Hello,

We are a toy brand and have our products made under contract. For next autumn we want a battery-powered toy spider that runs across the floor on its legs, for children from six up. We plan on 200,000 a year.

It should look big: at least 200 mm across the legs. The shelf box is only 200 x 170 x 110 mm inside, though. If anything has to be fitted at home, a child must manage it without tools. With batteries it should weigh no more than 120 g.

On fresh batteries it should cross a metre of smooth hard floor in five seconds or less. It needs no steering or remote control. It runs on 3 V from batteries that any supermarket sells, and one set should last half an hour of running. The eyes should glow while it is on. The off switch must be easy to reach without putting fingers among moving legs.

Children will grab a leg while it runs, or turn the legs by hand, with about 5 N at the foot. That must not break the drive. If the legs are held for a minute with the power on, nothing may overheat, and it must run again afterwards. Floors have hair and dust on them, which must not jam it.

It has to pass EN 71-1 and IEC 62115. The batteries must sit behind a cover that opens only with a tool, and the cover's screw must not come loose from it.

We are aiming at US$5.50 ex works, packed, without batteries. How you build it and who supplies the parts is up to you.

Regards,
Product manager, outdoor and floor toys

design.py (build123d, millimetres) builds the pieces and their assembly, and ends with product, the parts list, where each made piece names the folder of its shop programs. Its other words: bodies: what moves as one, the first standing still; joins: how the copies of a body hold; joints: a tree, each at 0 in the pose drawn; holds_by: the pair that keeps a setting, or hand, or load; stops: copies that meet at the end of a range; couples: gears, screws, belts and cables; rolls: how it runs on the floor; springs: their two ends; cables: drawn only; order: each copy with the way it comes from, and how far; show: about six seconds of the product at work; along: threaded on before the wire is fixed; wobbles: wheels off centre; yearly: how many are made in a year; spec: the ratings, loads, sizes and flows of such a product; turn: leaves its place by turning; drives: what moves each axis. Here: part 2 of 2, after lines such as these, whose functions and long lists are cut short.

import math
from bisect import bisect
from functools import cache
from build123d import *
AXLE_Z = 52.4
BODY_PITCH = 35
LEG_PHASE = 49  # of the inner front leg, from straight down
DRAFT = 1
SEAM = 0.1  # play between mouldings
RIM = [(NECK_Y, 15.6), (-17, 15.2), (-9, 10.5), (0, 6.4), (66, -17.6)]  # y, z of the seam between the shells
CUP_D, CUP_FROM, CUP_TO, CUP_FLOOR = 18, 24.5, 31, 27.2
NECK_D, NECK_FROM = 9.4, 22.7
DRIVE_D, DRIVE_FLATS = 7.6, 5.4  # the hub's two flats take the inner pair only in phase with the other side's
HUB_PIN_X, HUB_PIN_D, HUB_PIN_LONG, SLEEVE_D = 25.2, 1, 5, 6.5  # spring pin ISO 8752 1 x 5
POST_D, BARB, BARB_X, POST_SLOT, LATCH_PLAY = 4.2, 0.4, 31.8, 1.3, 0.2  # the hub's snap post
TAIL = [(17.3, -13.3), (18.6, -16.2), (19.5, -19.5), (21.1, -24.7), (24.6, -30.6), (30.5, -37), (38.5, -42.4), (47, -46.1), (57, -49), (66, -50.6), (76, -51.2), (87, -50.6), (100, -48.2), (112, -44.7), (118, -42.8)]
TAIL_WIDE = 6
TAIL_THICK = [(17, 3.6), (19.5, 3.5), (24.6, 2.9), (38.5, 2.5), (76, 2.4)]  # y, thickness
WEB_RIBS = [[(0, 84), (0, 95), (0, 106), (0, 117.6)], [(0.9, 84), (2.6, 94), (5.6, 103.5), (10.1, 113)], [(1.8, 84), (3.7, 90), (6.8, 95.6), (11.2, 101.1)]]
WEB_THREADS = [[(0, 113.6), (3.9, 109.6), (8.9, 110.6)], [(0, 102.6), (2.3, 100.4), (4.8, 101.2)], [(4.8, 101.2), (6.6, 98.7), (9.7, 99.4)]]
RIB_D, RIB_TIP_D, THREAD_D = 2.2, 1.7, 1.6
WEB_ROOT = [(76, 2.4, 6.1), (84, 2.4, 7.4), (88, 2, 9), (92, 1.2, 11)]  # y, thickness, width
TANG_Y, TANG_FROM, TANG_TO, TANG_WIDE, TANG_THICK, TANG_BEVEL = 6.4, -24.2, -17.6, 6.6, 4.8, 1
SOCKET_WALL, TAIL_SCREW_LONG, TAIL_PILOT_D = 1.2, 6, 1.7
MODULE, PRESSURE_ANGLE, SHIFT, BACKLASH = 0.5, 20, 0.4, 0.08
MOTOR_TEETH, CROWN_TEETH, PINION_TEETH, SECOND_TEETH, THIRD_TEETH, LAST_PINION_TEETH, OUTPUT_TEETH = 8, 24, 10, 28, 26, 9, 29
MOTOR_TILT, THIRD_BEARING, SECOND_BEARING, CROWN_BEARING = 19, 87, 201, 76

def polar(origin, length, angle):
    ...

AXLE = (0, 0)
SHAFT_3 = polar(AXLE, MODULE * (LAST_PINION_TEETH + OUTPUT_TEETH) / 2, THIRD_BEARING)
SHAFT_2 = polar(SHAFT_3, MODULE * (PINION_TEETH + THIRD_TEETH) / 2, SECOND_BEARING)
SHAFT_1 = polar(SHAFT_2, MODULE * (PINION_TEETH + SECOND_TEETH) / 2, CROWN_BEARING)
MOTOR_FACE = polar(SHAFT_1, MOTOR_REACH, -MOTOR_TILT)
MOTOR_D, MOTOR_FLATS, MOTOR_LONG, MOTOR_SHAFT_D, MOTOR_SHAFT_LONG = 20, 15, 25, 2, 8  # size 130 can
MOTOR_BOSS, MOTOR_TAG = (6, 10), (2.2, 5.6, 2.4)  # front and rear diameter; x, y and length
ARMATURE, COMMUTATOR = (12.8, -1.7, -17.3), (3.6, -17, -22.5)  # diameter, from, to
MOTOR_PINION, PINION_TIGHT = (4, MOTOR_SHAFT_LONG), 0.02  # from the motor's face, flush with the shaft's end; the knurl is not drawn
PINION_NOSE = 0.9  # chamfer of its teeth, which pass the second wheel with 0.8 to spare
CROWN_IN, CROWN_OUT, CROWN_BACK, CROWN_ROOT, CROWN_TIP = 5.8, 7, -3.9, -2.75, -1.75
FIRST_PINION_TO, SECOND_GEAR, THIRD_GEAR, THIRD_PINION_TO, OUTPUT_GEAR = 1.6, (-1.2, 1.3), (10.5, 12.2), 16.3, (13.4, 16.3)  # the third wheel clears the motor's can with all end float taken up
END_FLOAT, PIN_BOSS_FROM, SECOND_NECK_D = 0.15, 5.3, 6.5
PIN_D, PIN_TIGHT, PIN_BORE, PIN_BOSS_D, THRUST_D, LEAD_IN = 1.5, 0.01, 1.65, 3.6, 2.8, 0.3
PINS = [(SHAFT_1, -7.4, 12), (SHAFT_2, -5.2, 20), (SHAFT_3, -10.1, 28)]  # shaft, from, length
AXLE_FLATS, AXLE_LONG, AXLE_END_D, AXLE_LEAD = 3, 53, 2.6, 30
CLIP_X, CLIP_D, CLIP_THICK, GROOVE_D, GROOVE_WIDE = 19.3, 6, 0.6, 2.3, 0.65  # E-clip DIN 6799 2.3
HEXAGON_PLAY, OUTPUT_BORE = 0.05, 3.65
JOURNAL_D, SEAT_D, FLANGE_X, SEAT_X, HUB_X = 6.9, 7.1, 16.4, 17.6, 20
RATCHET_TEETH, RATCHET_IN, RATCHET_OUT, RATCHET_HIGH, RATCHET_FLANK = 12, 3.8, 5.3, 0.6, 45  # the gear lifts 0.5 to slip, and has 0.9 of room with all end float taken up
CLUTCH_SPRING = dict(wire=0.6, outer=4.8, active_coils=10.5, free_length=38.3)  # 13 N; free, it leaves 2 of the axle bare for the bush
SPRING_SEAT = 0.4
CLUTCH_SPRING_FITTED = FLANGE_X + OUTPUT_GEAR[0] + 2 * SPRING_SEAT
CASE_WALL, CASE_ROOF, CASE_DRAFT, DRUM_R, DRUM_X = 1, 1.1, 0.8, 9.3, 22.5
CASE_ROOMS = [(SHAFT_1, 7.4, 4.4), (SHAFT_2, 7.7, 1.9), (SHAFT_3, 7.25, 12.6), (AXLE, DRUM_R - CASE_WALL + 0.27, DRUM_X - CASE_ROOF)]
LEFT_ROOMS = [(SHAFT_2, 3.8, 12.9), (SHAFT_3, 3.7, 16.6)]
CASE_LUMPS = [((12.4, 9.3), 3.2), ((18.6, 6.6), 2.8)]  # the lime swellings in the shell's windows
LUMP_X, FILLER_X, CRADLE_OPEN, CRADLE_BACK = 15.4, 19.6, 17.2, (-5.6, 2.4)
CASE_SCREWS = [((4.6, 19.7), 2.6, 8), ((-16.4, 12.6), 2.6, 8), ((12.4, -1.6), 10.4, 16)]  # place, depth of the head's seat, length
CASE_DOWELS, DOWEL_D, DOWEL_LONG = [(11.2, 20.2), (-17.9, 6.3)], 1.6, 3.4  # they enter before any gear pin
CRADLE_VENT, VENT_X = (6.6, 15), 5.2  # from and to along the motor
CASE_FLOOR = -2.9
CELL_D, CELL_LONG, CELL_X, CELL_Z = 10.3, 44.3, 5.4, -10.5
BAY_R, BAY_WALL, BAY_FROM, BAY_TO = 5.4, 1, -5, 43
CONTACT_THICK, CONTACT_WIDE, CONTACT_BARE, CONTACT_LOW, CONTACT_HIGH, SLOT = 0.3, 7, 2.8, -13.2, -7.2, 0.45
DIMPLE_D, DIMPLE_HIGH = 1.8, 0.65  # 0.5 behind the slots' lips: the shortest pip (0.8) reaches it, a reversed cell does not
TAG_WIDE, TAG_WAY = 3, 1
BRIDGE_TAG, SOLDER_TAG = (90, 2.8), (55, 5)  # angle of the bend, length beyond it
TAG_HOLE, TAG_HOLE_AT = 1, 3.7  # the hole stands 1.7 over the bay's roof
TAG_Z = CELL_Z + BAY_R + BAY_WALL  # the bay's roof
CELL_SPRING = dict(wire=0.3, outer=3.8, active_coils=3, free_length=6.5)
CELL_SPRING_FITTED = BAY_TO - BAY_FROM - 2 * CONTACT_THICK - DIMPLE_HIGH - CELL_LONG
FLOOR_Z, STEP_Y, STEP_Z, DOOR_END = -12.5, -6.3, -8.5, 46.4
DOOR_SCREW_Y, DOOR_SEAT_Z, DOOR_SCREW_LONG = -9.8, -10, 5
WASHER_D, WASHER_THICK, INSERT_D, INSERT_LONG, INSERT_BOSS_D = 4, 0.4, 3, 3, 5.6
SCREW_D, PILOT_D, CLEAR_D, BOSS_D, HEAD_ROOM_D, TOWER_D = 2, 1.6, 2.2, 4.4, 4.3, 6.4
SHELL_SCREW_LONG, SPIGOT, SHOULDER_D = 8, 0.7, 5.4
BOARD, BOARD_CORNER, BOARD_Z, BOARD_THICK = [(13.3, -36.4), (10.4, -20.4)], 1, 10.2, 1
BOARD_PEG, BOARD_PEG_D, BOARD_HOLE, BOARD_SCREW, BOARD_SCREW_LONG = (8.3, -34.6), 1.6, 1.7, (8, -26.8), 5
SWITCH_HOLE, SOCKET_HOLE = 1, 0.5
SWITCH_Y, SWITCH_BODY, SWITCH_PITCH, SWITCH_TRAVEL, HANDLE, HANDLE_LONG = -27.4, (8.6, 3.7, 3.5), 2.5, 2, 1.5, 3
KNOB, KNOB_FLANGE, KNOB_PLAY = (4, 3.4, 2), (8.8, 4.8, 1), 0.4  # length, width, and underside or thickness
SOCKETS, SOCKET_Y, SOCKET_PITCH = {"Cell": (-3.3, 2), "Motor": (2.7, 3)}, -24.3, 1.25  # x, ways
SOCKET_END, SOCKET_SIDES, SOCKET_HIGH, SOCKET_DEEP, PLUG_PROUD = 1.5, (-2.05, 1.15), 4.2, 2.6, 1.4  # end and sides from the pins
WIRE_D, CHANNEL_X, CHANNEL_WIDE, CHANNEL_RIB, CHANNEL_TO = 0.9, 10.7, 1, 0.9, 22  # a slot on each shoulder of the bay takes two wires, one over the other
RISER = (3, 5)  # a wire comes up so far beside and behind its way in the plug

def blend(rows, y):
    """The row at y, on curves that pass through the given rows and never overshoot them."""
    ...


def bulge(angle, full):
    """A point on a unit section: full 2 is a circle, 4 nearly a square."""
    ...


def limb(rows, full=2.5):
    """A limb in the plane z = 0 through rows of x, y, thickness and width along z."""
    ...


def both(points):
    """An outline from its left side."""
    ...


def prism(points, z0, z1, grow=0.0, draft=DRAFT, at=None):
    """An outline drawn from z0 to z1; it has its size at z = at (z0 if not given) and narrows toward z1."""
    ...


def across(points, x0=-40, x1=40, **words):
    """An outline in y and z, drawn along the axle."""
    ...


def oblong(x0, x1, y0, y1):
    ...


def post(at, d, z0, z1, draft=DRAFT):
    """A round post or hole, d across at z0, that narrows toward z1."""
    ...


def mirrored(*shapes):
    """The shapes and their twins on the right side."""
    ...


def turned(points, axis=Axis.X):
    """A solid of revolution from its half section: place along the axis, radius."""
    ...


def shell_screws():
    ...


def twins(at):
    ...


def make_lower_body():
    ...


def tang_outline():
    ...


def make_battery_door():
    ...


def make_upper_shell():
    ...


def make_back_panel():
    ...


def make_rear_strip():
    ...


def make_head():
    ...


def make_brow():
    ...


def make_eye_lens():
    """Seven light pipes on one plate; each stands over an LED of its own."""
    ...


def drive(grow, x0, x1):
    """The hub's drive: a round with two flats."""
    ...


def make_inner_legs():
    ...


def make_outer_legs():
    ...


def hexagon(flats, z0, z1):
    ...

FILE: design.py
def make_hub():
    """Pushed on the axle's hexagon and held by a cross pin, which goes in only with both hubs in phase. Its flats drive the legs and its split post snaps through them."""
    r, neck, sleeve, end = POST_D / 2, NECK_D / 2, SLEEVE_D / 2, AXLE_LONG / 2
    barb = turned([(BARB_X, 0), (BARB_X, r - 0.05), (BARB_X + 0.4, r - 0.05), (BARB_X + 1.4, r - 0.8), (BARB_X + 1.4, 0)])
    with BuildPart() as part:
        add(turned([(HUB_X, 0), (HUB_X, sleeve - 0.3), (HUB_X + 0.3, sleeve), (NECK_FROM, sleeve), (NECK_FROM, neck - 0.3), (NECK_FROM + 0.3, neck), (CUP_FROM, neck), (CUP_FROM, r), (BARB_X, r), (BARB_X, 0)]))
        top = CUP_FLOOR - 0.1
        add(drive(0, CUP_FROM, top) & turned([(CUP_FROM, 0), (CUP_FROM, neck + 1), (top - 1.5, neck + 0.1), (top, DRIVE_D / 2 - 0.5), (top, 0)]))
        # Each barb is the post's own round, set off the way that its prong gives
        with Locations((0, BARB + 0.05), (0, -BARB - 0.05)):
            add(barb)
        add(prism(oblong(CUP_FLOOR + 0.2, BARB_X + 2, -POST_SLOT / 2, POST_SLOT / 2), -r - 1, r + 1, draft=0), mode=Mode.SUBTRACT)
        add(hexagon(AXLE_FLATS + HEXAGON_PLAY, HUB_X - 1, end).moved(Location(Plane.YZ)), mode=Mode.SUBTRACT)
        add(turned([(HUB_X - 0.1, 0), (HUB_X - 0.1, 2.1), (HUB_X + 0.6, 1.4), (HUB_X + 0.6, 0)]), mode=Mode.SUBTRACT)
        add(post((HUB_PIN_X, 0), HUB_PIN_D + 0.1, -neck, neck, 0), mode=Mode.SUBTRACT)
    return part.part


def tail_height(y):
    return blend(TAIL, y)[0]


def web_thread(points, d, tip, blunt=False):
    """A round rib through points of the web, seen from above; a blunt one is rounded off at its tip."""
    path = Edge.make_spline([Vector(x, y, tail_height(y)) for x, y in points])
    sizes = [(k / 8, d + (tip - d) * (k / 8) ** 2) for k in range(9)]
    rings = [(Plane(path @ f, x_dir=(path % f).cross(Vector(0, 0, 1)).cross(path % f), z_dir=path % f), size) for f, size in sizes]
    rib = Solid.make_loft([Wire([Edge.make_circle(size / 2, plane)]) for plane, size in rings])
    return rib.fillet(0.42 * tip, [rib.edges().filter_by(lambda edge: edge.is_closed).sort_by(Axis.Y)[-1]]) if blunt else rib


def make_tail():
    """It bears the drive's reaction. Its tip gives 3 mm a newton, so that the body's pitching stays well above the rate of the footfalls."""
    strip = [(y, z, *blend(TAIL_THICK, y), TAIL_WIDE) for y, z in TAIL if y < WEB_ROOT[0][0]] + [(y, tail_height(y), thick, wide) for y, thick, wide in WEB_ROOT]
    with BuildPart() as blade:
        add(limb(strip, 3).moved(Location(Plane.YZ)))
        for points in WEB_RIBS:
            rib = web_thread(points, RIB_D, RIB_TIP_D, blunt=True)
            add(mirrored(rib) if points[-1][0] else rib)
        add(mirrored(*(web_thread(points, THREAD_D - 0.1 * k, THREAD_D - 0.1 * k) for k, points in enumerate(WEB_THREADS))))
    with BuildPart() as part:
        add(blade.part, rotation=(-BODY_PITCH, 0, 0))
        add([prism(tang_outline(), TANG_FROM, TANG_TO - LEAD_IN), prism(tang_outline(), TANG_TO - LEAD_IN, TANG_TO, grow=-0.15, draft=45)])
        add(post((0, TANG_Y), TAIL_PILOT_D + 0.05, TANG_TO + 1, TANG_TO + SOCKET_WALL - TAIL_SCREW_LONG - 0.6, 0.5), mode=Mode.SUBTRACT)
    return part.part


# ---- Gears. Each is built along z, which becomes the axle's direction
def involute(angle):
    return math.tan(angle) - angle


def half_tooth(teeth, shift, r):
    """Half the angle that a tooth takes at radius r."""
    alpha = math.radians(PRESSURE_ANGLE)
    base = MODULE * teeth / 2 * math.cos(alpha)
    return (math.pi / 2 + 2 * shift * math.tan(alpha) - BACKLASH / MODULE / 2) / teeth + involute(alpha) - involute(math.acos(min(base / r, 1)))


def toothed(teeth, shift, z0, z1, addendum=1.0, round_root=False):
    """An involute spur gear with a tooth on +x. The most loaded wheels have fully rounded roots."""
    pitch = MODULE * teeth / 2
    root, tip = pitch + MODULE * (shift - 1.25), pitch + MODULE * (shift + addendum)
    start = max(pitch * math.cos(math.radians(PRESSURE_ANGLE)), root)
    radii, edges = (start, 0.55 * start + 0.45 * tip, tip), []
    for k in range(teeth):
        def at(r, side, tooth=k):
            return Vector(*polar(AXLE, r, math.degrees(2 * math.pi * tooth / teeth + side * half_tooth(teeth, shift, r))), z0)
        edges += [Edge.make_three_point_arc(*(at(r, -1) for r in radii)), Edge.make_line(at(tip, -1), at(tip, 1)), Edge.make_three_point_arc(*(at(r, 1) for r in radii[::-1]))]
        gap = [at(start, 1), *([at(root, 1), at(root, -1, k + 1)] if root < start else []), at(start, -1, k + 1)]
        if round_root:
            edges.append(Edge.make_three_point_arc(gap[0], at(root, 0, k + 0.5), gap[-1]))
        else:
            edges += [Edge.make_line(a, b) for a, b in zip(gap, gap[1:])]
    return Solid.extrude(Face(Wire(edges)), (0, 0, z1 - z0))


def pinion(z0, z1, teeth=PINION_TEETH):
    return toothed(teeth, SHIFT, z0, z1, 0.85)


def bore(d, z0, z1):
    """A bore from z0 to z1 with a lead-in at each end."""
    r = d / 2
    return turned([(z0 - 0.1, 0), (z0 - 0.1, r + 0.25), (z0 + 0.15, r), (z1 - 0.15, r), (z1 + 0.1, r + 0.25), (z1 + 0.1, 0)], Axis.Z)


def make_motor_pinion():
    (start, end), addendum = MOTOR_PINION, 0.75
    nose = MODULE * (MOTOR_TEETH / 2 + SHIFT + addendum) - PINION_NOSE
    with BuildPart() as part:
        add(toothed(MOTOR_TEETH, SHIFT, start, end, addendum))
        add(turned([(start, 0), (start, nose + end - start), (end, nose), (end, 0)], Axis.Z), mode=Mode.INTERSECT)
        add(bore(MOTOR_SHAFT_D - PINION_TIGHT, *MOTOR_PINION), mode=Mode.SUBTRACT)
    return part.part


def crown_section(radius):
    """A face gear's tooth at a radius is the rack that fits the pinion's rolling circle there."""
    rolling = radius * MOTOR_TEETH / CROWN_TEETH
    slope = math.tan(math.acos(MODULE * MOTOR_TEETH / 2 * math.cos(math.radians(PRESSURE_ANGLE)) / rolling))
    half = rolling * (math.pi / MOTOR_TEETH - half_tooth(MOTOR_TEETH, SHIFT, rolling)) - BACKLASH * 0.7
    low, high = (max(half - slope * (z + rolling), 0.06) for z in (CROWN_ROOT - 0.1, CROWN_TIP))
    return Wire.make_polygon([(radius, -low, CROWN_ROOT - 0.1), (radius, low, CROWN_ROOT - 0.1), (radius, high, CROWN_TIP), (radius, -high, CROWN_TIP)])


def make_crown_cluster():
    with BuildPart() as part:
        add(post(AXLE, 2 * CROWN_OUT + 0.2, CROWN_ROOT, CROWN_BACK + 0.15))
        add(post(AXLE, PIN_BOSS_D, CROWN_ROOT, CROWN_BACK))
        with PolarLocations(0, CROWN_TEETH):
            add(Solid.make_loft([crown_section(radius) for radius in (CROWN_IN, (CROWN_IN + CROWN_OUT) / 2, CROWN_OUT)], ruled=True))
        add(pinion(CROWN_ROOT, FIRST_PINION_TO))
        add(bore(PIN_BORE, CROWN_BACK, FIRST_PINION_TO), mode=Mode.SUBTRACT)
    return part.part


def make_second_cluster():
    with BuildPart() as part:
        add(toothed(SECOND_TEETH, -SHIFT, *SECOND_GEAR))
        add(post(AXLE, SECOND_NECK_D, THIRD_GEAR[0] - END_FLOAT, SECOND_GEAR[1], -0.7))  # its shoulder keeps the third cluster in place
        add(pinion(THIRD_GEAR[0] - END_FLOAT, THIRD_GEAR[1]))
        add(bore(PIN_BORE, SECOND_GEAR[0], THIRD_GEAR[1]), mode=Mode.SUBTRACT)
    return part.part


def make_third_cluster():
    with BuildPart() as part:
        add(toothed(THIRD_TEETH, -SHIFT, *THIRD_GEAR, round_root=True))
        add(pinion(THIRD_GEAR[1], THIRD_PINION_TO, LAST_PINION_TEETH))
        add(bore(PIN_BORE, THIRD_GEAR[0], THIRD_PINION_TO), mode=Mode.SUBTRACT)
    return part.part


def ratchet_teeth(grow):
    """The ramps on the ratchet's flange; with grow, their notches in the output gear."""
    slope = math.tan(math.radians(RATCHET_FLANK))
    foot, land, tip = 0.3 + RATCHET_HIGH / slope, 0.3 - grow / slope, FLANGE_X - RATCHET_HIGH - grow
    ramp = across([(-foot, FLANGE_X), (foot, FLANGE_X), (land, tip), (-land, tip)], RATCHET_IN - grow, RATCHET_OUT + grow)
    return [ramp.rotate(Axis.Z, 360 * k / RATCHET_TEETH) for k in range(RATCHET_TEETH)]


def make_output_gear():
    """Free on the axle; the spring presses it on the ratchet, which slips when a leg is held."""
    with BuildPart() as part:
        add(toothed(OUTPUT_TEETH, -SHIFT, *OUTPUT_GEAR, round_root=True))
        add(ratchet_teeth(0.15), mode=Mode.SUBTRACT)
        add(post(AXLE, CLUTCH_SPRING["outer"] + 0.2, OUTPUT_GEAR[0] + SPRING_SEAT, OUTPUT_GEAR[0] - 1, -DRAFT), mode=Mode.SUBTRACT)
        add(bore(OUTPUT_BORE, OUTPUT_GEAR[0], OUTPUT_GEAR[1]), mode=Mode.SUBTRACT)
    return part.part


def bush(flange_d, mouth):
    """Turns with the axle's hexagon in a seat of the gearbox. The hexagon has its lead-in at mouth."""
    r, shoulder = JOURNAL_D / 2, SEAT_X - END_FLOAT
    with BuildPart() as part:
        add(turned([(FLANGE_X, 0), (FLANGE_X, flange_d / 2), (shoulder, flange_d / 2 - 0.03), (shoulder, r), (CLIP_X - LEAD_IN, r), (CLIP_X, r - LEAD_IN), (CLIP_X, 0)], Axis.Z))
        add(hexagon(AXLE_FLATS + HEXAGON_PLAY, FLANGE_X - 1, CLIP_X + 1), mode=Mode.SUBTRACT)
        add(turned([(mouth - 0.1, 0), (mouth - 0.1, AXLE_FLATS / 2 + 0.5), (mouth + 0.5, AXLE_FLATS / 2 - 0.1), (mouth + 0.5, 0)], Axis.Z), mode=Mode.SUBTRACT)
    return part.part


def make_ratchet_bush():
    with BuildPart() as part:
        add(bush(2 * RATCHET_OUT + 0.6, FLANGE_X))
        add(ratchet_teeth(0))
    return part.part


def make_spring_bush():
    with BuildPart() as part:
        add(bush(JOURNAL_D + 2, FLANGE_X + SPRING_SEAT))
        add(post(AXLE, CLUTCH_SPRING["outer"] + 0.2, FLANGE_X + SPRING_SEAT, FLANGE_X - 1, -DRAFT), mode=Mode.SUBTRACT)
    return part.part


def coil(spring, fitted):
    with BuildPart() as part:
        with BuildSketch():
            Circle(spring["outer"] / 2)
            Circle(spring["outer"] / 2 - spring["wire"], mode=Mode.SUBTRACT)
        extrude(amount=fitted)
    return part.part


def make_clutch_spring():
    return coil(CLUTCH_SPRING, CLUTCH_SPRING_FITTED)


def make_axle():
    end, r, slope = AXLE_LONG / 2, AXLE_END_D / 2, math.tan(math.radians(AXLE_LEAD))
    clear = 0.6 * AXLE_FLATS  # of the hexagon's corners
    wall = CLIP_X + CLIP_THICK
    half = [(end, 0), (end, r), (end - (clear - r) / slope, clear), (wall, clear), (wall, GROOVE_D / 2), (wall - GROOVE_WIDE, GROOVE_D / 2), (wall - GROOVE_WIDE, clear)]
    with BuildPart() as part:
        with BuildSketch():
            RegularPolygon(AXLE_FLATS / 2, 6, major_radius=False)
        extrude(amount=end, both=True)
        # A lead-in at each end, and a groove for each of the clips that bear the clutch spring's thrust
        add(turned(half + [(-along, radius) for along, radius in half[::-1]], Axis.Z), mode=Mode.INTERSECT)
        # Cross holes for the hubs' pins, both through the same flats
        with Locations(*(Pos(0, 0, side * HUB_PIN_X) * Rot(90, 0, 0) for side in (1, -1))):
            Cylinder(HUB_PIN_D / 2, 2 * AXLE_FLATS, mode=Mode.SUBTRACT)
    return part.part


# ---- Gearbox, built with x and y as the body's y and z
def along_motor(shape):
    """From the motor's face, x toward its brush cap."""
    return shape.moved(Pos(*MOTOR_FACE) * Rot(0, 0, -MOTOR_TILT))


def case_room(at, radius, reach, grow, low=-1):
    return post(at, 2 * (radius + grow), low, reach + grow * CASE_ROOF / CASE_WALL, CASE_DRAFT)


def case_shape(left, grow):
    """The rooms of one half of the gearbox, grown by a wall or part of one."""
    low, flat, r = (0 if grow >= CASE_WALL else -1), MOTOR_FLATS / 2 + SEAM + grow, MOTOR_D / 2 + SEAM / 2 + grow
    rooms = [case_room(*room, grow, low) for room in CASE_ROOMS + (LEFT_ROOMS if left else [])]
    cradle = Solid.make_cylinder(r, 40, Plane((-5, 0, 0), x_dir=(0, 0, -1), z_dir=(1, 0, 0))) & prism(oblong(-SEAM - grow, MOTOR_LONG + SEAM + grow, -flat, flat), low, 15, draft=CASE_DRAFT, at=0)
    for at, radius in CASE_LUMPS:
        size, top = radius + grow, LUMP_X + grow
        with BuildPart() as lump:
            with BuildSketch(Plane.XZ):
                with BuildLine():
                    side = Polyline((0, top), (0, low), (size + 0.25, low), (size, top - size))
                    TangentArc(side @ 1, (0.2, top), tangent=side % 1)
                    Line((0.2, top), (0, top))
                make_face()
            revolve(axis=Axis.Z)
        rooms.append(lump.part.moved(Pos(*at)))
    return along_motor(cradle).fuse(*rooms)


def case_openings():
    """Where the gearbox stands open: over the battery bay, and round the motor's brush cap."""
    over_bay = prism(oblong(-10, 10, -20, CASE_FLOOR), -1, CELL_X + BAY_R + BAY_WALL + 0.6, at=0)
    return [over_bay, along_motor(Solid.make_cylinder(MOTOR_BOSS[1] / 2 + 0.3, 5, Plane((MOTOR_LONG - 1, 0, 0), x_dir=(0, 0, -1), z_dir=(1, 0, 0))))]

def cradle_vent():
    """A notch that bares the motor's upper flat, to let its heat out."""
    return along_motor(prism(oblong(*CRADLE_VENT, MOTOR_FLATS / 2 - 1, MOTOR_FLATS / 2 + 2), -1, VENT_X))


def pin_hole(at, d, mouth, depth):
    """A hole with a lead-in."""
    r = d / 2
    return turned([(mouth - 0.1, 0), (mouth - 0.1, r + LEAD_IN + 0.1), (mouth + LEAD_IN, r), (depth, r), (depth, 0)], Axis.Z).moved(Pos(*at))


def gearbox_half(left):
    ends = (FIRST_PINION_TO, THIRD_GEAR[1], THIRD_PINION_TO) if left else (-CROWN_BACK, -SECOND_GEAR[0], PIN_BOSS_FROM)
    depths = [start + long + 0.2 if left else -start for _, start, long in PINS]
    with BuildPart() as part:
        add(case_shape(left, CASE_WALL))
        add(prism([(-DRUM_R + 0.1, 0.5), (-DRUM_R + 0.1, RIM[2][1] - 0.1), (-3, 7.6)], 0, FILLER_X, draft=CASE_DRAFT, at=17))  # fills the corner of the lower body's notch
        add([post(at, PIN_BOSS_D, depth + 0.8, 0.5, -CASE_DRAFT) for (at, _, _), depth in zip(PINS, depths)])
        # Screw bosses; the upper two stand on lugs
        for at, seat, long in CASE_SCREWS:
            high = seat if left else long - seat + 1.4
            add(post(at, BOSS_D, high, 0, -CASE_DRAFT))
            if at[1] > 0:
                way = math.degrees(math.atan2(SHAFT_1[1] - 2 - at[1], SHAFT_1[0] - at[0]))
                add(prism([polar(at, 1.6, way + 90), polar(at, 5, way + 25), polar(at, 5, way - 25), polar(at, 1.6, way - 90)], 0, min(high, 2.6) - 0.1))
        add([post(at, DOWEL_D + 2, DOWEL_LONG + 0.2 if left else 2, 0, -CASE_DRAFT) for at in CASE_DOWELS])
        # Rooms, and the openings round the motor
        add(case_shape(left, 0), mode=Mode.SUBTRACT)
        add(along_motor(Solid.make_cylinder(MOTOR_BOSS[0] / 2 + 0.2, 5, Plane((-4, 0, 0), x_dir=(0, 0, -1), z_dir=(1, 0, 0)))), mode=Mode.SUBTRACT)
        add([along_motor(prism(oblong(CRADLE_OPEN, 32, y0, y1), 15, -1)) for y0, y1 in ((CRADLE_BACK[1], 15), (-15, CRADLE_BACK[0]))], mode=Mode.SUBTRACT)
        add([*case_openings(), cradle_vent()], mode=Mode.SUBTRACT)
        # A thrust face round each gear pin; the pins are tight in the right half
        for (at, _, _), end, depth in zip(PINS, ends, depths):
            if at == (SHAFT_1 if left else SHAFT_3):
                boss = post(at, PIN_BOSS_D - 0.1, end + END_FLOAT, DRUM_X, -0.6) & case_shape(left, CASE_WALL / 2)
                add(boss - case_room(*CASE_ROOMS[2], 0) if left else boss)  # the third wheel passes the crown's boss
            else:
                add(post(at, THRUST_D, end + END_FLOAT, end + 1, 0))
            add(pin_hole(at, PIN_D + (0.05 if left else -PIN_TIGHT), end + END_FLOAT, depth), mode=Mode.SUBTRACT)
        # Dowels on the right half, and their holes in the left
        for at in CASE_DOWELS:
            if left:
                add(pin_hole(at, DOWEL_D + SEAM, 0, DOWEL_LONG + 1), mode=Mode.SUBTRACT)
            else:
                r = DOWEL_D / 2
                add(turned([(0, 0), (0, r), (0.5 - DOWEL_LONG, r - 0.03), (-DOWEL_LONG, r - 0.4), (-DOWEL_LONG, 0)], Axis.Z).moved(Pos(*at)))
        # Seat of the axle's bush, and screw holes
        add(post(AXLE, SEAT_D + 2.2, SEAT_X, DRUM_X - 0.5, -DRAFT))
        add(turned([(SEAT_X - 0.1, 0), (SEAT_X - 0.1, SEAT_D / 2 + 0.3), (SEAT_X + 0.2, SEAT_D / 2), (DRUM_X - 0.3, SEAT_D / 2 + 0.06), (DRUM_X + 0.1, SEAT_D / 2 + 0.45), (DRUM_X + 0.1, 0)], Axis.Z), mode=Mode.SUBTRACT)
        add([post(at, CLEAR_D - 0.05, -1, seat + 1, -0.6) if left else post(at, PILOT_D + 0.06, -1, long - seat + 0.6, 0.6) for at, seat, long in CASE_SCREWS], mode=Mode.SUBTRACT)
        if not left:
            mirror(about=Plane.XY, mode=Mode.REPLACE)
    return part.part


def make_gearbox_left():
    return gearbox_half(True)


def make_gearbox_right():
    return gearbox_half(False)


# ---- Electrics
def tag_corner(angle):
    """How far from the cell's axis a tag turns, so that it bears on the edge of its way through the roof."""
    turn = math.radians(angle)
    return TAG_Z - CELL_Z - (TAG_WAY - CONTACT_THICK) / math.tan(turn) + CONTACT_THICK / 2 * math.tan(turn / 2)


def unrolled(angle, along):
    """Where a place on the bent tag lies in the flat, from the cell's axis."""
    turn = math.radians(angle)
    return tag_corner(angle) + along + 1.5 * CONTACT_THICK * (turn - 2 * math.tan(turn / 2))


def on_tag(angle, along):
    """A place on the bent tag: its height over the cell's axis, and its distance from the contact's back."""
    return polar((tag_corner(angle), CONTACT_THICK / 2), along, angle)


def contact_outline(places, top):
    """A contact for the cells at these places, with its tag as far as top."""
    half, low, high = max(places) + CONTACT_WIDE / 2 - SEAM, CONTACT_LOW - CELL_Z, CONTACT_HIGH - CELL_Z
    return both([(half, low), (half, high - 0.4), (half - 0.4, high), (TAG_WIDE / 2, high), (TAG_WIDE / 2, top)])


def contact(places, tag, hole, flat=False):
    """A plate with a dimple for each cell. Its tag is bent over the edge of the bay's roof once it is in its slots."""
    t, (angle, long) = CONTACT_THICK, tag
    root = tag_corner(angle) - 1
    with BuildPart() as part:
        with BuildSketch():
            Polygon(*contact_outline(places, unrolled(*tag) if flat else root + t), align=None)
            if hole and flat:
                with Locations((0, unrolled(angle, TAG_HOLE_AT))):
                    Circle(TAG_HOLE / 2, mode=Mode.SUBTRACT)
        extrude(amount=t)
        for z, mode in ((t, Mode.ADD), (0, Mode.SUBTRACT)):
            with Locations(*((x, 0, z) for x in places)):
                Cone(DIMPLE_D / 2 + DIMPLE_HIGH, DIMPLE_D / 2, DIMPLE_HIGH, align=(Align.CENTER, Align.CENTER, Align.MIN), mode=mode)
        if not flat:
            with BuildSketch(Plane.YZ):
                with BuildLine():
                    FilletPolyline((root, t / 2), on_tag(angle, 0), on_tag(angle, long), radius=1.5 * t)
                trace(line_width=t)
            extrude(amount=TAG_WIDE / 2, both=True)
            if hole:
                with Locations(Pos(0, *on_tag(angle, TAG_HOLE_AT)) * Rot(angle, 0, 0)):
                    Cylinder(TAG_HOLE / 2, 4 * t, mode=Mode.SUBTRACT)
    return part.part


def make_terminal(flat=False):
    return contact([0], SOLDER_TAG, True, flat)


def make_bridge(flat=False):
    return contact([CELL_X, -CELL_X], BRIDGE_TAG, False, flat)


def make_cell_spring():
    return coil(CELL_SPRING, CELL_SPRING_FITTED)


def socket_pins(x, ways):
    return [x + SOCKET_PITCH * ((ways - 1) / 2 - k) for k in range(ways)]


def board_outline():
    with BuildSketch() as sketch:
        Polygon(*both(BOARD), align=None)
        fillet(sketch.vertices(), BOARD_CORNER)
    return sketch.sketch


def make_eye_board():
    holes = [(BOARD_HOLE, twins(BOARD_PEG)), (CLEAR_D, twins(BOARD_SCREW)), (SWITCH_HOLE, [(k * SWITCH_PITCH, SWITCH_Y) for k in (-1, 0, 1)]),
             (SOCKET_HOLE, [(x, SOCKET_Y) for socket in SOCKETS.values() for x in socket_pins(*socket)])]
    with BuildPart() as part:
        extrude(board_outline(), BOARD_THICK)
        for d, places in holes:
            with Locations(*places):
                Hole(d / 2)
    return part.part


def make_switch_knob():
    """Pressed on the switch's handle, and kept in by its flange; z = 0 is the underside of the board."""
    top, (long, wide, bottom) = -SWITCH_BODY[2] - SEAM, KNOB
    with BuildPart() as part:
        with BuildSketch(Plane.XY.offset(top)):
            RectangleRounded(*KNOB_FLANGE[:2], 0.5)
        extrude(amount=-KNOB_FLANGE[2], taper=DRAFT)
        with BuildSketch(Plane.XY.offset(top - KNOB_FLANGE[2])):
            RectangleRounded(long, wide, 0.4)
        extrude(amount=bottom - BOARD_Z - top + KNOB_FLANGE[2], taper=DRAFT)
        # Grooves for the finger, and the socket
        add([across([(x - 0.4, 0), (x + 0.4, 0), (x, 0.4)], -wide, wide).moved(Pos(0, 0, bottom - BOARD_Z) * Rot(0, 0, 90)) for x in (-1, 0, 1)], mode=Mode.SUBTRACT)
        add(prism(oblong(-HANDLE / 2, HANDLE / 2, -HANDLE / 2, HANDLE / 2), top + 1, top - HANDLE_LONG + 0.1, grow=-0.03, draft=0), mode=Mode.SUBTRACT)
    return part.part


# ---- Bought parts
def make_switch():
    long, wide, high = SWITCH_BODY
    with BuildPart() as part:
        Box(long, wide, high, align=(Align.CENTER, Align.CENTER, Align.MAX))
        with Locations((0, 0, -high)):
            Box(HANDLE + SWITCH_TRAVEL, HANDLE + 0.1, 0.4, align=(Align.CENTER, Align.CENTER, Align.MIN), mode=Mode.SUBTRACT)
        with Locations((0, 0, -high + 0.4)):
            Box(long - 1.6, wide - 1, 1.6, align=(Align.CENTER, Align.CENTER, Align.MIN), mode=Mode.SUBTRACT)
        with GridLocations(SWITCH_PITCH, 0, 3, 1):
            Box(0.6, 0.3, BOARD_THICK + 0.7, align=(Align.CENTER, Align.CENTER, Align.MIN))
    return part.part


def make_switch_slider():
    long, wide, high = SWITCH_BODY
    with BuildPart() as part:
        with Locations((0, 0, -high + 0.45)):
            Box(long - 1.6 - SWITCH_TRAVEL, wide - 1.1, 1.5, align=(Align.CENTER, Align.CENTER, Align.MIN))
            Box(HANDLE, HANDLE, HANDLE_LONG + 0.45, align=(Align.CENTER, Align.CENTER, Align.MAX))
    return part.part


def socket_outline(ways, inset):
    half = SOCKET_PITCH * (ways - 1) / 2 + SOCKET_END - inset
    return oblong(-half, half, SOCKET_SIDES[0] + inset, SOCKET_SIDES[1] - inset)


def make_socket(ways):
    """z = 0 is the top of the board. Its pins stand off centre, which keys the plug."""
    floor = SOCKET_HIGH - SOCKET_DEEP
    with BuildPart() as part:
        add(prism(socket_outline(ways, 0), 0, SOCKET_HIGH, draft=0))
        add(prism(socket_outline(ways, 0.5), floor, SOCKET_HIGH, draft=0), mode=Mode.SUBTRACT)
        add([post((x, 0), 0.4, -2.3, floor + 2, 0) for x in socket_pins(0, ways)])
    return part.part


def make_plug(ways):
    with BuildPart() as part:
        add(prism(socket_outline(ways, 0.5), SOCKET_HIGH - SOCKET_DEEP, SOCKET_HIGH, draft=0))
        add(prism(socket_outline(ways, 0), SOCKET_HIGH, SOCKET_HIGH + PLUG_PROUD, draft=0))
        for x in socket_pins(0, ways):
            add([post((x, 0), 0.4, 0, SOCKET_HIGH, 0), post((x, 0), WIRE_D + 0.1, SOCKET_HIGH + 0.4, SOCKET_HIGH + PLUG_PROUD, 0)], mode=Mode.SUBTRACT)
    return part.part


def make_motor():
    with BuildPart() as part:
        with BuildSketch():
            Circle(MOTOR_D / 2)
            Rectangle(MOTOR_D, MOTOR_FLATS, mode=Mode.INTERSECT)
        extrude(amount=-MOTOR_LONG)
        chamfer(part.faces().sort_by(Axis.Z)[-1].edges(), 0.4)
        add([post(AXLE, MOTOR_BOSS[0], 0, 1.6, 0), post(AXLE, MOTOR_BOSS[1], -MOTOR_LONG, -MOTOR_LONG - 2, 0)])
        with Locations(*((side * MOTOR_TAG[0], MOTOR_TAG[1], -MOTOR_LONG) for side in (1, -1))):
            Box(1.8, 0.3, MOTOR_TAG[2], align=(Align.CENTER, Align.MAX, Align.MAX))
        add([*(post(AXLE, d + 0.8, front + 0.2, rear - 0.2, 0) for d, front, rear in (ARMATURE, COMMUTATOR)), post(AXLE, MOTOR_SHAFT_D + 0.06, 2, -MOTOR_LONG - 3, 0)], mode=Mode.SUBTRACT)
    return part.part


def make_motor_rotor():
    with BuildPart() as part:
        add([post(AXLE, MOTOR_SHAFT_D, MOTOR_SHAFT_LONG, -MOTOR_LONG - 2.4, 0), post(AXLE, *ARMATURE, 0), post(AXLE, *COMMUTATOR, 0)])
        with PolarLocations(5, 3):
            Box(4, 1.6, 40, mode=Mode.SUBTRACT)
    return part.part


def make_capacitor():
    """Its leads lie on the motor's tags, and are bent so that the disc hangs behind the brush cap."""
    x, y, long = MOTOR_TAG
    behind = -MOTOR_LONG - long - 1.3
    with BuildPart() as part:
        with Locations((0, y - 3.2, behind)):
            Cylinder(2.2, 1.8)
        fillet(part.edges().filter_by(GeomType.CIRCLE), 0.6)
        for side in (1, -1):
            add(post((side * (x - 0.7), y + 0.25), 0.5, -MOTOR_LONG - 0.8, behind - 0.3, 0))
            add(Solid.make_cylinder(0.24, 3, Plane((side * (x - 0.7), y + 0.25, behind), z_dir=(0, -1, 0))))
    return part.part


def make_cell():
    r, shoulder = CELL_D / 2, CELL_LONG - 1.2
    with BuildPart() as part:
        add(turned([(0, 0), (0, r - 0.4), (0.5, r), (shoulder - 0.5, r), (shoulder, r - 0.4), (shoulder, 1.85), (CELL_LONG, 1.85), (CELL_LONG, 0)], Axis.Z))
    return part.part


def make_pin(long):
    with BuildPart() as part:
        Cylinder(PIN_D / 2, long, align=(Align.CENTER, Align.CENTER, Align.MIN))
        chamfer(part.edges().filter_by(GeomType.CIRCLE), 0.15)
    return part.part


def make_hub_pin():
    with BuildPart() as part:
        Cylinder(HUB_PIN_D / 2, HUB_PIN_LONG)
        chamfer(part.edges().filter_by(GeomType.CIRCLE), 0.1)
        Cylinder(HUB_PIN_D / 2 - 0.2, HUB_PIN_LONG, mode=Mode.SUBTRACT)
        Box(0.1, HUB_PIN_D, HUB_PIN_LONG, align=(Align.CENTER, Align.MIN, Align.CENTER), mode=Mode.SUBTRACT)
    return part.part


def make_clip():
    """An E-clip, open toward +x."""
    with BuildPart() as part:
        with BuildSketch():
            Circle(CLIP_D / 2)
            Circle(GROOVE_D / 2, mode=Mode.SUBTRACT)
            Polygon((0, -0.97), (0.7, -0.97), (CLIP_D / 2, -1.5), (CLIP_D / 2, 1.5), (0.7, 0.97), (0, 0.97), align=None, mode=Mode.SUBTRACT)
            with Locations(*(polar(AXLE, GROOVE_D / 2, angle) for angle in (120, 240))):
                Circle(0.75, mode=Mode.SUBTRACT)
        extrude(amount=CLIP_THICK)
    return part.part


def make_screw(long, tapping=True):
    """A pan head screw with a cross recess."""
    r, head, tip = SCREW_D / 2, 1.9 if tapping else 2, (1.6, 0.2) if tapping else (0.24, 0.75)
    with BuildPart() as part:
        add(turned([(-long, 0), (-long, tip[1]), (-long + tip[0], r), (0, r), (0, head), (0.9, head), (1.6, 1.25), (1.6, 0)], Axis.Z))
        with Locations((0, 0, 1.6)), PolarLocations(0, 2, angular_range=180):
            Box(2, 0.45, 1.8, mode=Mode.SUBTRACT)
    return part.part


def make_insert():
    with BuildPart() as part:
        Cylinder(INSERT_D / 2, INSERT_LONG, align=(Align.CENTER, Align.CENTER, Align.MAX))
        Hole(SCREW_D / 2)
    return part.part


def make_washer():
    """Grips the door screw's thread, so that the screw stays in the door."""
    with BuildPart() as part:
        Cylinder(WASHER_D / 2, WASHER_THICK, align=(Align.CENTER, Align.CENTER, Align.MIN))
        Hole(SCREW_D / 2)
    return part.part


# ---- Places
def meshed(driver, driver_teeth, angle, follower, teeth):
    """How far a gear stands turned that meshes with one at the given angle."""
    line = math.degrees(math.atan2(follower[1] - driver[1], follower[0] - driver[0]))
    return line + 180 + 180 / teeth + (line - angle) * driver_teeth / teeth


WHEEL_ANGLE = -90 - LEG_PHASE
THIRD_ANGLE = meshed(AXLE, OUTPUT_TEETH, WHEEL_ANGLE - BODY_PITCH, SHAFT_3, LAST_PINION_TEETH)
SECOND_ANGLE = meshed(SHAFT_3, THIRD_TEETH, THIRD_ANGLE, SHAFT_2, PINION_TEETH)
CROWN_ANGLE = meshed(SHAFT_2, SECOND_TEETH, SECOND_ANGLE, SHAFT_1, PINION_TEETH)
ROTOR_ANGLE = 180 / MOTOR_TEETH - (CROWN_ANGLE + MOTOR_TILT) * CROWN_TEETH / MOTOR_TEETH
BODY = Pos(0, 0, AXLE_Z) * Rot(BODY_PITCH, 0, 0)
WHEEL = Pos(0, 0, AXLE_Z) * Rot(WHEEL_ANGLE, 0, 0)
GEARBOX = BODY * Location(Plane.YZ)
ON_AXLE = WHEEL * Location(Plane.YZ)
MOTOR = BODY * Pos(0, *MOTOR_FACE) * Rot(90 - MOTOR_TILT, 0, 0)
SWITCH = BODY * Pos(0, SWITCH_Y, BOARD_Z)
ON_BOARD = BODY * Pos(0, 0, BOARD_Z + BOARD_THICK)
FORWARD, REARWARD, UPSIDE_DOWN = Rot(90, 0, 0), Rot(90, 0, 0) * Rot(0, 180, 0), Rot(0, 180, 0)

if __name__ == "__main__":
    inner_legs, outer_legs, hub = make_inner_legs(), make_outer_legs(), make_hub()
    terminal, cell_spring, cell = make_terminal(), make_cell_spring(), make_cell()
    shell_screw, case_screw = make_screw(SHELL_SCREW_LONG), make_screw(CASE_SCREWS[0][2])
    sides = (Location(), UPSIDE_DOWN)
    pins = [GEARBOX * Pos(*at, start) * make_pin(long) for at, start, long in PINS]
    hub_pin, clip, board_screw = make_hub_pin(), make_clip(), make_screw(BOARD_SCREW_LONG)
    case_seats = [GEARBOX * Pos(*at, seat) for at, seat, _ in CASE_SCREWS]
    (cell_seat, cell_ways), (motor_seat, motor_ways) = ((ON_BOARD * Pos(x, SOCKET_Y), ways) for x, ways in SOCKETS.values())
    assembly = Compound(children=[
        BODY * make_lower_body(),  # Lower body-1
        BODY * make_upper_shell(),  # Upper shell-1
        BODY * make_back_panel(),  # Back panel-1
        BODY * make_rear_strip(),  # Rear strip-1
        BODY * make_head(),  # Head-1
        BODY * make_brow(),  # Brow-1
        BODY * make_eye_lens(),  # Eye lens-1
        BODY * make_battery_door(),  # Battery door-1
        BODY * make_tail(),  # Tail-1
        BODY * Pos(0, TANG_Y, TANG_TO + SOCKET_WALL) * make_screw(TAIL_SCREW_LONG),  # Tail screw-1
        *[WHEEL * side * inner_legs for side in sides],  # Inner legs
        *[WHEEL * side * Rot(90, 0, 0) * outer_legs for side in sides],  # Outer legs
        *[WHEEL * side * hub for side in sides],  # Hub
        *[WHEEL * side * Pos(HUB_PIN_X, 0, 0) * hub_pin for side in sides],  # Hub pin
        GEARBOX * make_gearbox_left(),  # Gearbox left-1
        GEARBOX * make_gearbox_right(),  # Gearbox right-1
        MOTOR * make_motor(),  # Motor-1
        MOTOR * Rot(0, 0, ROTOR_ANGLE) * make_motor_rotor(),  # Motor rotor-1
        MOTOR * Rot(0, 0, ROTOR_ANGLE) * make_motor_pinion(),  # Motor pinion-1
        MOTOR * make_capacitor(),  # Capacitor-1
        GEARBOX * Pos(*SHAFT_1) * Rot(0, 0, CROWN_ANGLE) * make_crown_cluster(),  # Crown cluster-1
        GEARBOX * Pos(*SHAFT_2) * Rot(0, 0, SECOND_ANGLE) * make_second_cluster(),  # Second cluster-1
        GEARBOX * Pos(*SHAFT_3) * Rot(0, 0, THIRD_ANGLE) * make_third_cluster(),  # Third cluster-1
        pins[0],  # Crown pin-1
        pins[1],  # Second pin-1
        pins[2],  # Third pin-1
        ON_AXLE * make_axle(),  # Axle-1
        ON_AXLE * make_output_gear(),  # Output gear-1
        ON_AXLE * make_ratchet_bush(),  # Ratchet bush-1
        ON_AXLE * UPSIDE_DOWN * make_spring_bush(),  # Spring bush-1
        ON_AXLE * Pos(0, 0, -FLANGE_X - SPRING_SEAT) * make_clutch_spring(),  # Clutch spring-1
        *[ON_AXLE * side * Pos(0, 0, CLIP_X) * clip for side in sides],  # Axle clip
        *[seat * case_screw for seat in case_seats[:2]],  # Gearbox screw
        case_seats[2] * make_screw(CASE_SCREWS[2][2]),  # Cradle screw-1
        *[BODY * Pos(x, y, seat) * UPSIDE_DOWN * shell_screw for x, y, _, seat in shell_screws()],  # Shell screw
        BODY * Pos(0, DOOR_SCREW_Y, STEP_Z) * UPSIDE_DOWN * make_insert(),  # Door insert-1
        BODY * Pos(0, DOOR_SCREW_Y, DOOR_SEAT_Z) * UPSIDE_DOWN * make_screw(DOOR_SCREW_LONG, tapping=False),  # Door screw-1
        BODY * Pos(0, DOOR_SCREW_Y, STEP_Z - WASHER_THICK) * make_washer(),  # Door washer-1
        *[BODY * Pos(side * CELL_X, BAY_TO, CELL_Z) * FORWARD * terminal for side in (1, -1)],  # Terminal
        BODY * Pos(0, BAY_FROM, CELL_Z) * REARWARD * make_bridge(),  # Bridge-1
        BODY * Pos(CELL_X, BAY_FROM + CONTACT_THICK, CELL_Z) * REARWARD * cell_spring,  # Cell spring-1
        BODY * Pos(-CELL_X, BAY_TO - CONTACT_THICK, CELL_Z) * FORWARD * cell_spring,  # Cell spring-2
        BODY * Pos(CELL_X, BAY_FROM + CONTACT_THICK + CELL_SPRING_FITTED, CELL_Z) * REARWARD * cell,  # Cell-1
        BODY * Pos(-CELL_X, BAY_TO - CONTACT_THICK - CELL_SPRING_FITTED, CELL_Z) * FORWARD * cell,  # Cell-2
        BODY * Pos(0, 0, BOARD_Z) * make_eye_board(),  # Eye board-1
        *[ON_BOARD * Pos(*at) * board_screw for at in twins(BOARD_SCREW)],  # Board screw
        cell_seat * make_socket(cell_ways),  # Cell socket-1
        cell_seat * make_plug(cell_ways),  # Cell plug-1
        motor_seat * make_socket(motor_ways),  # Motor socket-1
        motor_seat * make_plug(motor_ways),  # Motor plug-1
        SWITCH * make_switch(),  # Switch-1
        SWITCH * Pos(-SWITCH_TRAVEL / 2, 0, 0) * make_switch_slider(),  # Switch slider-1
        SWITCH * Pos(-SWITCH_TRAVEL / 2, 0, 0) * make_switch_knob(),  # Switch knob-1
    ])


def point(x, y, z, frame=BODY):
    return list((frame * Pos(x, y, z)).position)


def way(x, y, z, frame=BODY):
    return list((frame * Pos(x, y, z)).position - frame.position)


def made(name, material, finish, **words):
    return name, {"folder": name.lower().replace(" ", "_"), "material": material, "finish": finish, **words}


def put(name, direction, travel):
    return {"put": name if isinstance(name, list) else [name], "from": direction, "travel": travel}


def lead(finish, *places):
    """A 28 AWG wire through places in the body, each with its heading."""
    return {"d": WIRE_D, "finish": finish, "through": [["body", point(*at), way(*heading)] for at, heading in places]}


def loom(side, upper, pin):
    """The way forward in a channel of the bay's shoulder, up the chest, and in a half circle over the board's rear edge into a plug."""
    x, z = side * CHANNEL_X, CELL_Z + math.sqrt((BAY_R + BAY_WALL + WIRE_D / 2) ** 2 - (CHANNEL_X - CELL_X) ** 2) + WIRE_D * upper
    plug = Vector(pin, SOCKET_Y, BOARD_Z + BOARD_THICK + SOCKET_HIGH + PLUG_PROUD)
    out, up = Vector(side * RISER[0], RISER[1]) / 2, Vector(0, 0, math.hypot(*RISER)) / 2
    chest, rear, _ = plug + out * 2
    bow = [(plug + out * (1 + c) + up * s, up * c - out * s) for c, s in (bulge(math.pi * k / 6, 2) for k in range(7))]
    return [*(((x, y, z), (0, -1, 0)) for y in (CHANNEL_TO, 13, 4, BAY_FROM)), ((chest + side * 0.7, -10.9, z + 3.1 + 0.2 * upper), (-side * 0.8, -0.9, 1)),
            ((chest - side * 0.8, -15.4, 2.8), (0, -1, 1.25)), ((chest, rear, BOARD_Z), (0, 0, 1)), *bow, (plug - Vector(0, 0, 0.5), (0, 0, -1))]


def cell_tag(side):
    high, forward = on_tag(SOLDER_TAG[0], TAG_HOLE_AT)
    return side * CELL_X, BAY_TO - forward, CELL_Z + high + WIRE_D / 2


def motor_tag(side):
    return tuple((BODY.inverse() * MOTOR * Pos(side * (MOTOR_TAG[0] + 0.5), MOTOR_TAG[1] - 0.3, -MOTOR_LONG - MOTOR_TAG[2])).position)


CELL_PLUS, CELL_MINUS = socket_pins(*SOCKETS["Cell"])
MOTOR_MINUS, MOTOR_PLUS, _ = socket_pins(*SOCKETS["Motor"])
LIME, BLACK, PURPLE, NATURAL = "#a4e63c plastic", "#1c1c20 plastic", "#9d62d9 plastic", "#f0eee4 plastic"
UP, DOWN, LEFT, RIGHT = way(0, 0, 1), way(0, 0, -1), [1, 0, 0], [-1, 0, 0]
MOTOR_NAME = "brushed DC motor 130, winding 18100, 3 V 0.5 A, 12300 rpm, knurled shaft 8 long"
SWITCH_NAME = "slide switch SS12D00"

product = {
    "name": "Spider",
    "yearly": 200000,
    # Head and brow are of a plasticised PVC, the legs of a toughened PA6
    "pieces": dict([
        made("Lower body", "ABS", LIME), made("Upper shell", "ABS", BLACK), made("Back panel", "ABS", PURPLE), made("Rear strip", "ABS", BLACK),
        made("Head", "PVC", LIME), made("Brow", "PVC", PURPLE), made("Eye lens", "acrylic", "#e01428 plastic"), made("Battery door", "ABS", LIME),
        made("Tail", "PA6-GF30", BLACK), made("Inner legs", "PA6", BLACK), made("Outer legs", "PA6", BLACK), made("Hub", "acetal (POM)", BLACK),
        made("Gearbox left", "ABS", LIME), made("Gearbox right", "ABS", LIME),
        made("Motor pinion", "PA6", NATURAL), made("Crown cluster", "acetal (POM)", NATURAL), made("Second cluster", "PA6", NATURAL),
        made("Third cluster", "acetal (POM)", NATURAL), made("Output gear", "PA6", NATURAL),
        made("Ratchet bush", "acetal (POM)", NATURAL), made("Spring bush", "acetal (POM)", NATURAL),
        made("Axle", "steel C45", "nickel"), made("Clutch spring", "spring steel", "steel"), made("Cell spring", "spring steel", "nickel"),
        made("Terminal", "steel DC01", "nickel", set=True), made("Bridge", "steel DC01", "nickel", set=True),
        made("Eye board", "FR4", "green"), made("Switch knob", "ABS", BLACK),
        ("Motor", {"bought": MOTOR_NAME, "material": "steel", "finish": "zinc steel", "grams": 11}),
        ("Motor rotor", {"bought": MOTOR_NAME, "material": "steel", "finish": "copper", "grams": 6}),
        ("Capacitor", {"bought": "ceramic disc capacitor 100 nF 50 V", "material": "ceramic", "finish": "#d98a2b plastic", "grams": 0.1}),
        ("Switch", {"bought": SWITCH_NAME, "material": "steel", "finish": "nickel", "grams": 0.3}),
        ("Switch slider", {"bought": SWITCH_NAME, "material": "PA6", "finish": BLACK, "grams": 0.05}),
        *((f"{name} pin", {"bought": f"ISO2338 {PIN_D}x{long}"}) for name, (_, _, long) in zip(("Crown", "Second", "Third"), PINS)),
        *((f"{name} {kind}", {"bought": f"PicoBlade {kind} {number}-0{ways}{end}, {ways} ways, 1.25 pitch, 2 A", "material": "PA6", "finish": NATURAL, "grams": grams * ways})
          for name, (_, ways) in SOCKETS.items() for kind, number, end, grams in (("socket", 53047, "10", 0.035), ("plug", 51021, "00", 0.025))),
        ("Axle clip", {"bought": f"DIN6799 {GROOVE_D}"}), ("Hub pin", {"bought": "slotted spring pin ISO 8752, 1 x 5", "material": "spring steel", "finish": "blackened steel"}),
        ("Tail screw", {"bought": "TAPPING 2x6"}), ("Board screw", {"bought": "TAPPING 2x5"}),
        ("Gearbox screw", {"bought": "TAPPING 2x8"}), ("Cradle screw", {"bought": "TAPPING 2x16"}), ("Shell screw", {"bought": "TAPPING 2x8"}),
        ("Door screw", {"bought": "ISO7045 M2x5"}), ("Door insert", {"bought": "INSERT M2x3"}), ("Cell", {"bought": "CELL AAA", "grams": 11.2}),
        ("Door washer", {"bought": "nylon retaining washer for M2, 4 x 0.4", "material": "PA6", "finish": NATURAL, "grams": 0.01}),
    ]),
    # The output gear is listed with the legs, though it slips on the ratchet when they are held
    "bodies": {
        "body": ["Lower body-1"],
        "legs": ["Axle-1", "Output gear-1", "Ratchet bush-1", "Spring bush-1", "Clutch spring-1", *(f"{name}-{k}" for name in ("Axle clip", "Hub", "Hub pin", "Inner legs", "Outer legs") for k in (1, 2))],
        "third": ["Third cluster-1"], "second": ["Second cluster-1"], "crown": ["Crown cluster-1"], "rotor": ["Motor rotor-1", "Motor pinion-1"],
        "slider": ["Switch slider-1", "Switch knob-1"],
    },
    "joins": [
        ["Back panel-1", "Upper shell-1", "glue"], ["Rear strip-1", "Back panel-1", "glue"], ["Brow-1", "Head-1", "glue"], ["Eye lens-1", "Head-1", "glue"],
        ["Door insert-1", "Lower body-1", "press"],  # its knurl is melted in
        *([f"Hub pin-{k}", "Axle-1", "press"] for k in (1, 2)), *([f"Axle clip-{k}", "Axle-1", "snap"] for k in (1, 2)), *([f"Outer legs-{k}", f"Hub-{k}", "snap"] for k in (1, 2)),
        ["Motor pinion-1", "Motor rotor-1", "press"], ["Capacitor-1", "Motor-1", "solder"],
        *([f"{name} pin-1", "Gearbox right-1", "press"] for name in ("Crown", "Second", "Third")),  # tight only for assembly: both ends lie in blind holes
        *([name, "Lower body-1", "stake"] for name in ("Terminal-1", "Terminal-2", "Bridge-1")),  # the tags are bent over, not upset
        ["Cell spring-1", "Bridge-1", "solder"], ["Cell spring-2", "Terminal-2", "solder"],
        ["Switch-1", "Eye board-1", "solder"], ["Switch knob-1", "Switch slider-1", "press"],
        *([f"{name} socket-1", "Eye board-1", "solder"] for name in SOCKETS), *([f"{name} plug-1", f"{name} socket-1", "press"] for name in SOCKETS),
    ],
    "joints": [
        {"name": "legs", "type": "hinge", "on": "body", "moves": "legs", "at": point(0, 0, 0), "axis": LEFT},
        *({"name": name, "type": "hinge", "on": "body", "moves": name, "at": point(0, *at), "axis": LEFT} for name, at in (("third", SHAFT_3), ("second", SHAFT_2), ("crown", SHAFT_1))),
        {"name": "rotor", "type": "hinge", "on": "body", "moves": "rotor", "at": point(0, 0, 0, MOTOR), "axis": way(0, 0, 1, MOTOR)},
        {"name": "switch", "type": "slide", "on": "body", "moves": "slider", "at": point(0, 0, -SWITCH_BODY[2], SWITCH), "axis": LEFT, "range": [0, SWITCH_TRAVEL], "holds_by": ["Switch-1", "Switch slider-1"]},
    ],
    "stops": [{"joint": "switch", "at": at, "between": ["Switch slider-1", "Switch-1"]} for at in (0, SWITCH_TRAVEL)],
    "couples": [
        {"follows": "third", "drive": "legs", "ratio": -OUTPUT_TEETH / LAST_PINION_TEETH, "between": ["Third cluster-1", "Output gear-1"]},
        {"follows": "second", "drive": "third", "ratio": -THIRD_TEETH / PINION_TEETH, "between": ["Second cluster-1", "Third cluster-1"]},
        {"follows": "crown", "drive": "second", "ratio": -SECOND_TEETH / PINION_TEETH, "between": ["Crown cluster-1", "Second cluster-1"]},
        {"follows": "rotor", "drive": "crown", "ratio": -CROWN_TEETH / MOTOR_TEETH, "between": ["Motor pinion-1", "Crown cluster-1"]},
    ],
    "springs": [{"copy": "Clutch spring-1", "from": ["legs", point(-FLANGE_X - SPRING_SEAT, 0, 0)], "to": ["legs", point(OUTPUT_GEAR[0] + SPRING_SEAT, 0, 0)]}],
    # The motor has 1.43 ohm, 1.8 mN m/A and 0.15 A free; cells, contacts, wires, fuse and transistor add 0.75 ohm; the train is 70:1 at 65 %.
    # Vaulting over a foot takes 0.04 to 0.048 N m (0.65 to 0.75 A) for part of each step; over a turn the mean is 0.4 A, at 130 rpm.
    # The greased clutch slips at 0.085 to 0.105 N m, and catches again after a hard footfall. The legs would stall the motor at 0.10 on fresh cells, and at 0.08 with 1.2 V a cell.
    # Gears, ratchet and seats are greased; the bushes run at 175 rpm at most.
    "drives": [{"joint": "legs", "by": ["Motor-1", "Motor rotor-1"], "rated": 0.048, "peak": 0.09, "speed": 800, "brake": False}],
    "rolls": {"along": [0, -1, 0], "wheels": [["legs", "Inner legs-1", "Outer legs-1", "Inner legs-2", "Outer legs-2"]], "driven_by": "legs", "wobbles": True},
    # One rail: 3 V from two AAA cells in series (terminal, cell, bridge, cell, terminal), 0.4 A running; a stalled motor takes 1.4 A, and 1.1 A at 1.2 V a cell.
    # A red and a black wire take it to the two-way socket of the eye board. A resettable fuse in the plus holds 0.5 A and trips by 1 A.
    # The slide switch, which is the only stop, carries the 25 mA of the seven eye LEDs and the gate of a 4 A transistor in the motor's return.
    # The motor hangs on a yellow and a blue wire from the three-way socket, with a diode across that and 100 nF across its tags.
    # Both pairs are pressed into their channels before the gearbox goes in; their far ends are soldered to the tags.
    "cables": [
        lead("red plastic", (cell_tag(1), (-0.5, -1, -0.2)), ((0, 35.4, -3.4), (-1, -0.3, 0)), ((-7.6, 30.6, -3.7), (-0.6, -1, -0.2)), *loom(-1, True, CELL_PLUS)),
        lead("black plastic", (cell_tag(-1), (-0.6, -1, -0.2)), ((-9.6, 31, -4.8), (-0.25, -1, -0.25)), *loom(-1, False, CELL_MINUS)),
        lead("yellow plastic", (motor_tag(1), (0.8, 0.6, -0.6)), ((6.6, 34.6, 2.6), (0.3, -0.2, -1)), ((9.6, 30, -3.2), (0.3, -1, -0.6)), *loom(1, True, MOTOR_PLUS)),
        lead("blue plastic", (motor_tag(-1), (-0.1, 1, -0.5)), ((-2.2, 37, 2.8), (0.5, 0.1, -1)), ((3.6, 35.2, -1.6), (1, -0.6, -0.4)), ((9.4, 29.6, -4.6), (0.4, -1, -0.35)), *loom(1, False, MOTOR_MINUS)),
    ],

    "order": [
        {"put": ["Lower body-1"]},
        put("Door insert-1", DOWN, 10),
        put("Terminal-1", DOWN, 18),
        {"group": "minus contact", "steps": [{"put": ["Terminal-2"]}, put("Cell spring-2", way(0, -1, 0), 8)]},
        put("@minus contact", DOWN, 18),
        {"group": "bridge", "steps": [{"put": ["Bridge-1"]}, put("Cell spring-1", way(0, 1, 0), 8)]},
        put("@bridge", DOWN, 15),
        {"group": "motor", "steps": [{"put": ["Motor-1", "Motor rotor-1"]}, put("Motor pinion-1", way(0, 0, 1, MOTOR), 10), put("Capacitor-1", way(0, 1, 0, MOTOR), 8)]},
        {"group": "clutch", "steps": [
            {"put": ["Axle-1"]}, put("Axle clip-1", way(-1, 0, 0, ON_AXLE), 8),
            put("Ratchet bush-1", RIGHT, 48), put("Output gear-1", RIGHT, 45), put("Clutch spring-1", RIGHT, 42), put("Spring bush-1", RIGHT, 12),
            put("Axle clip-2", way(1, 0, 0, ON_AXLE), 8)]},
        {"group": "gearbox", "steps": [
            {"put": ["Gearbox right-1"]},
            put(["Crown pin-1", "Second pin-1", "Third pin-1"], LEFT, 15),
            put("Crown cluster-1", LEFT, 28), put("Second cluster-1", LEFT, 25), put("@motor", LEFT, 35), put("Third cluster-1", LEFT, 22),
            {"put": ["@clutch"], "path": [way(12, 0, 0), way(0, 1.5, -2), way(40, 0, 0)]},  # its bush passes the clusters off centre
            put("Gearbox left-1", LEFT, 32),
            put(["Gearbox screw-1", "Gearbox screw-2", "Cradle screw-1"], LEFT, 30)]},
        put("@gearbox", UP, 35),
        {"group": "board", "steps": [{"put": ["Eye board-1"]}, put(["Cell socket-1", "Motor socket-1"], UP, 8), put(["Switch-1", "Switch slider-1"], DOWN, 8), put("Switch knob-1", DOWN, 8)]},
        put("@board", UP, 25),
        put(["Board screw-1", "Board screw-2"], UP, 20),
        put(["Cell plug-1", "Motor plug-1"], UP, 15),
        {"group": "head", "steps": [{"put": ["Head-1"]}, put("Brow-1", UP, 18), put("Eye lens-1", DOWN, 22)]},
        put("@head", UP, 22),
        {"group": "carapace", "steps": [{"put": ["Upper shell-1"]}, put("Back panel-1", UP, 42), put("Rear strip-1", UP, 38)]},
        put("@carapace", UP, 45),
        put([f"Shell screw-{k}" for k in (1, 2, 3, 4)], DOWN, 35),
        put("Hub-1", LEFT, 12), put("Hub-2", RIGHT, 12),
        put(["Hub pin-1", "Hub pin-2"], way(0, 0, 1, WHEEL), 12),
        put("Inner legs-1", LEFT, 15), put("Inner legs-2", RIGHT, 15),
        put("Outer legs-1", LEFT, 15), put("Outer legs-2", RIGHT, 15),
        put("Cell-1", DOWN, 18), put("Cell-2", DOWN, 18),
        {"group": "door", "steps": [{"put": ["Battery door-1"]}, put("Door washer-1", UP, 6), put("Tail-1", DOWN, 15), put("Tail screw-1", UP, 15)]},
        {"put": ["@door"], "path": [way(0, -1.2, -0.3), way(0, -2, -25)], "turn": {"at": point(0, DOOR_END, -17.2), "axis": LEFT, "angle": 20}},
        put("Door screw-1", DOWN, 20),  # it comes with the door, captive in its washer
    ],
    "show": [
        {"move": {"switch": SWITCH_TRAVEL}, "seconds": 0.5},
        {"light": True, "seconds": 0.3},
        {"move": {"legs": 1080}, "seconds": 5, "steady": True},
    ],
    "spec": {"grams": 110, "volts": 3, "run_hours": 0.5},
}
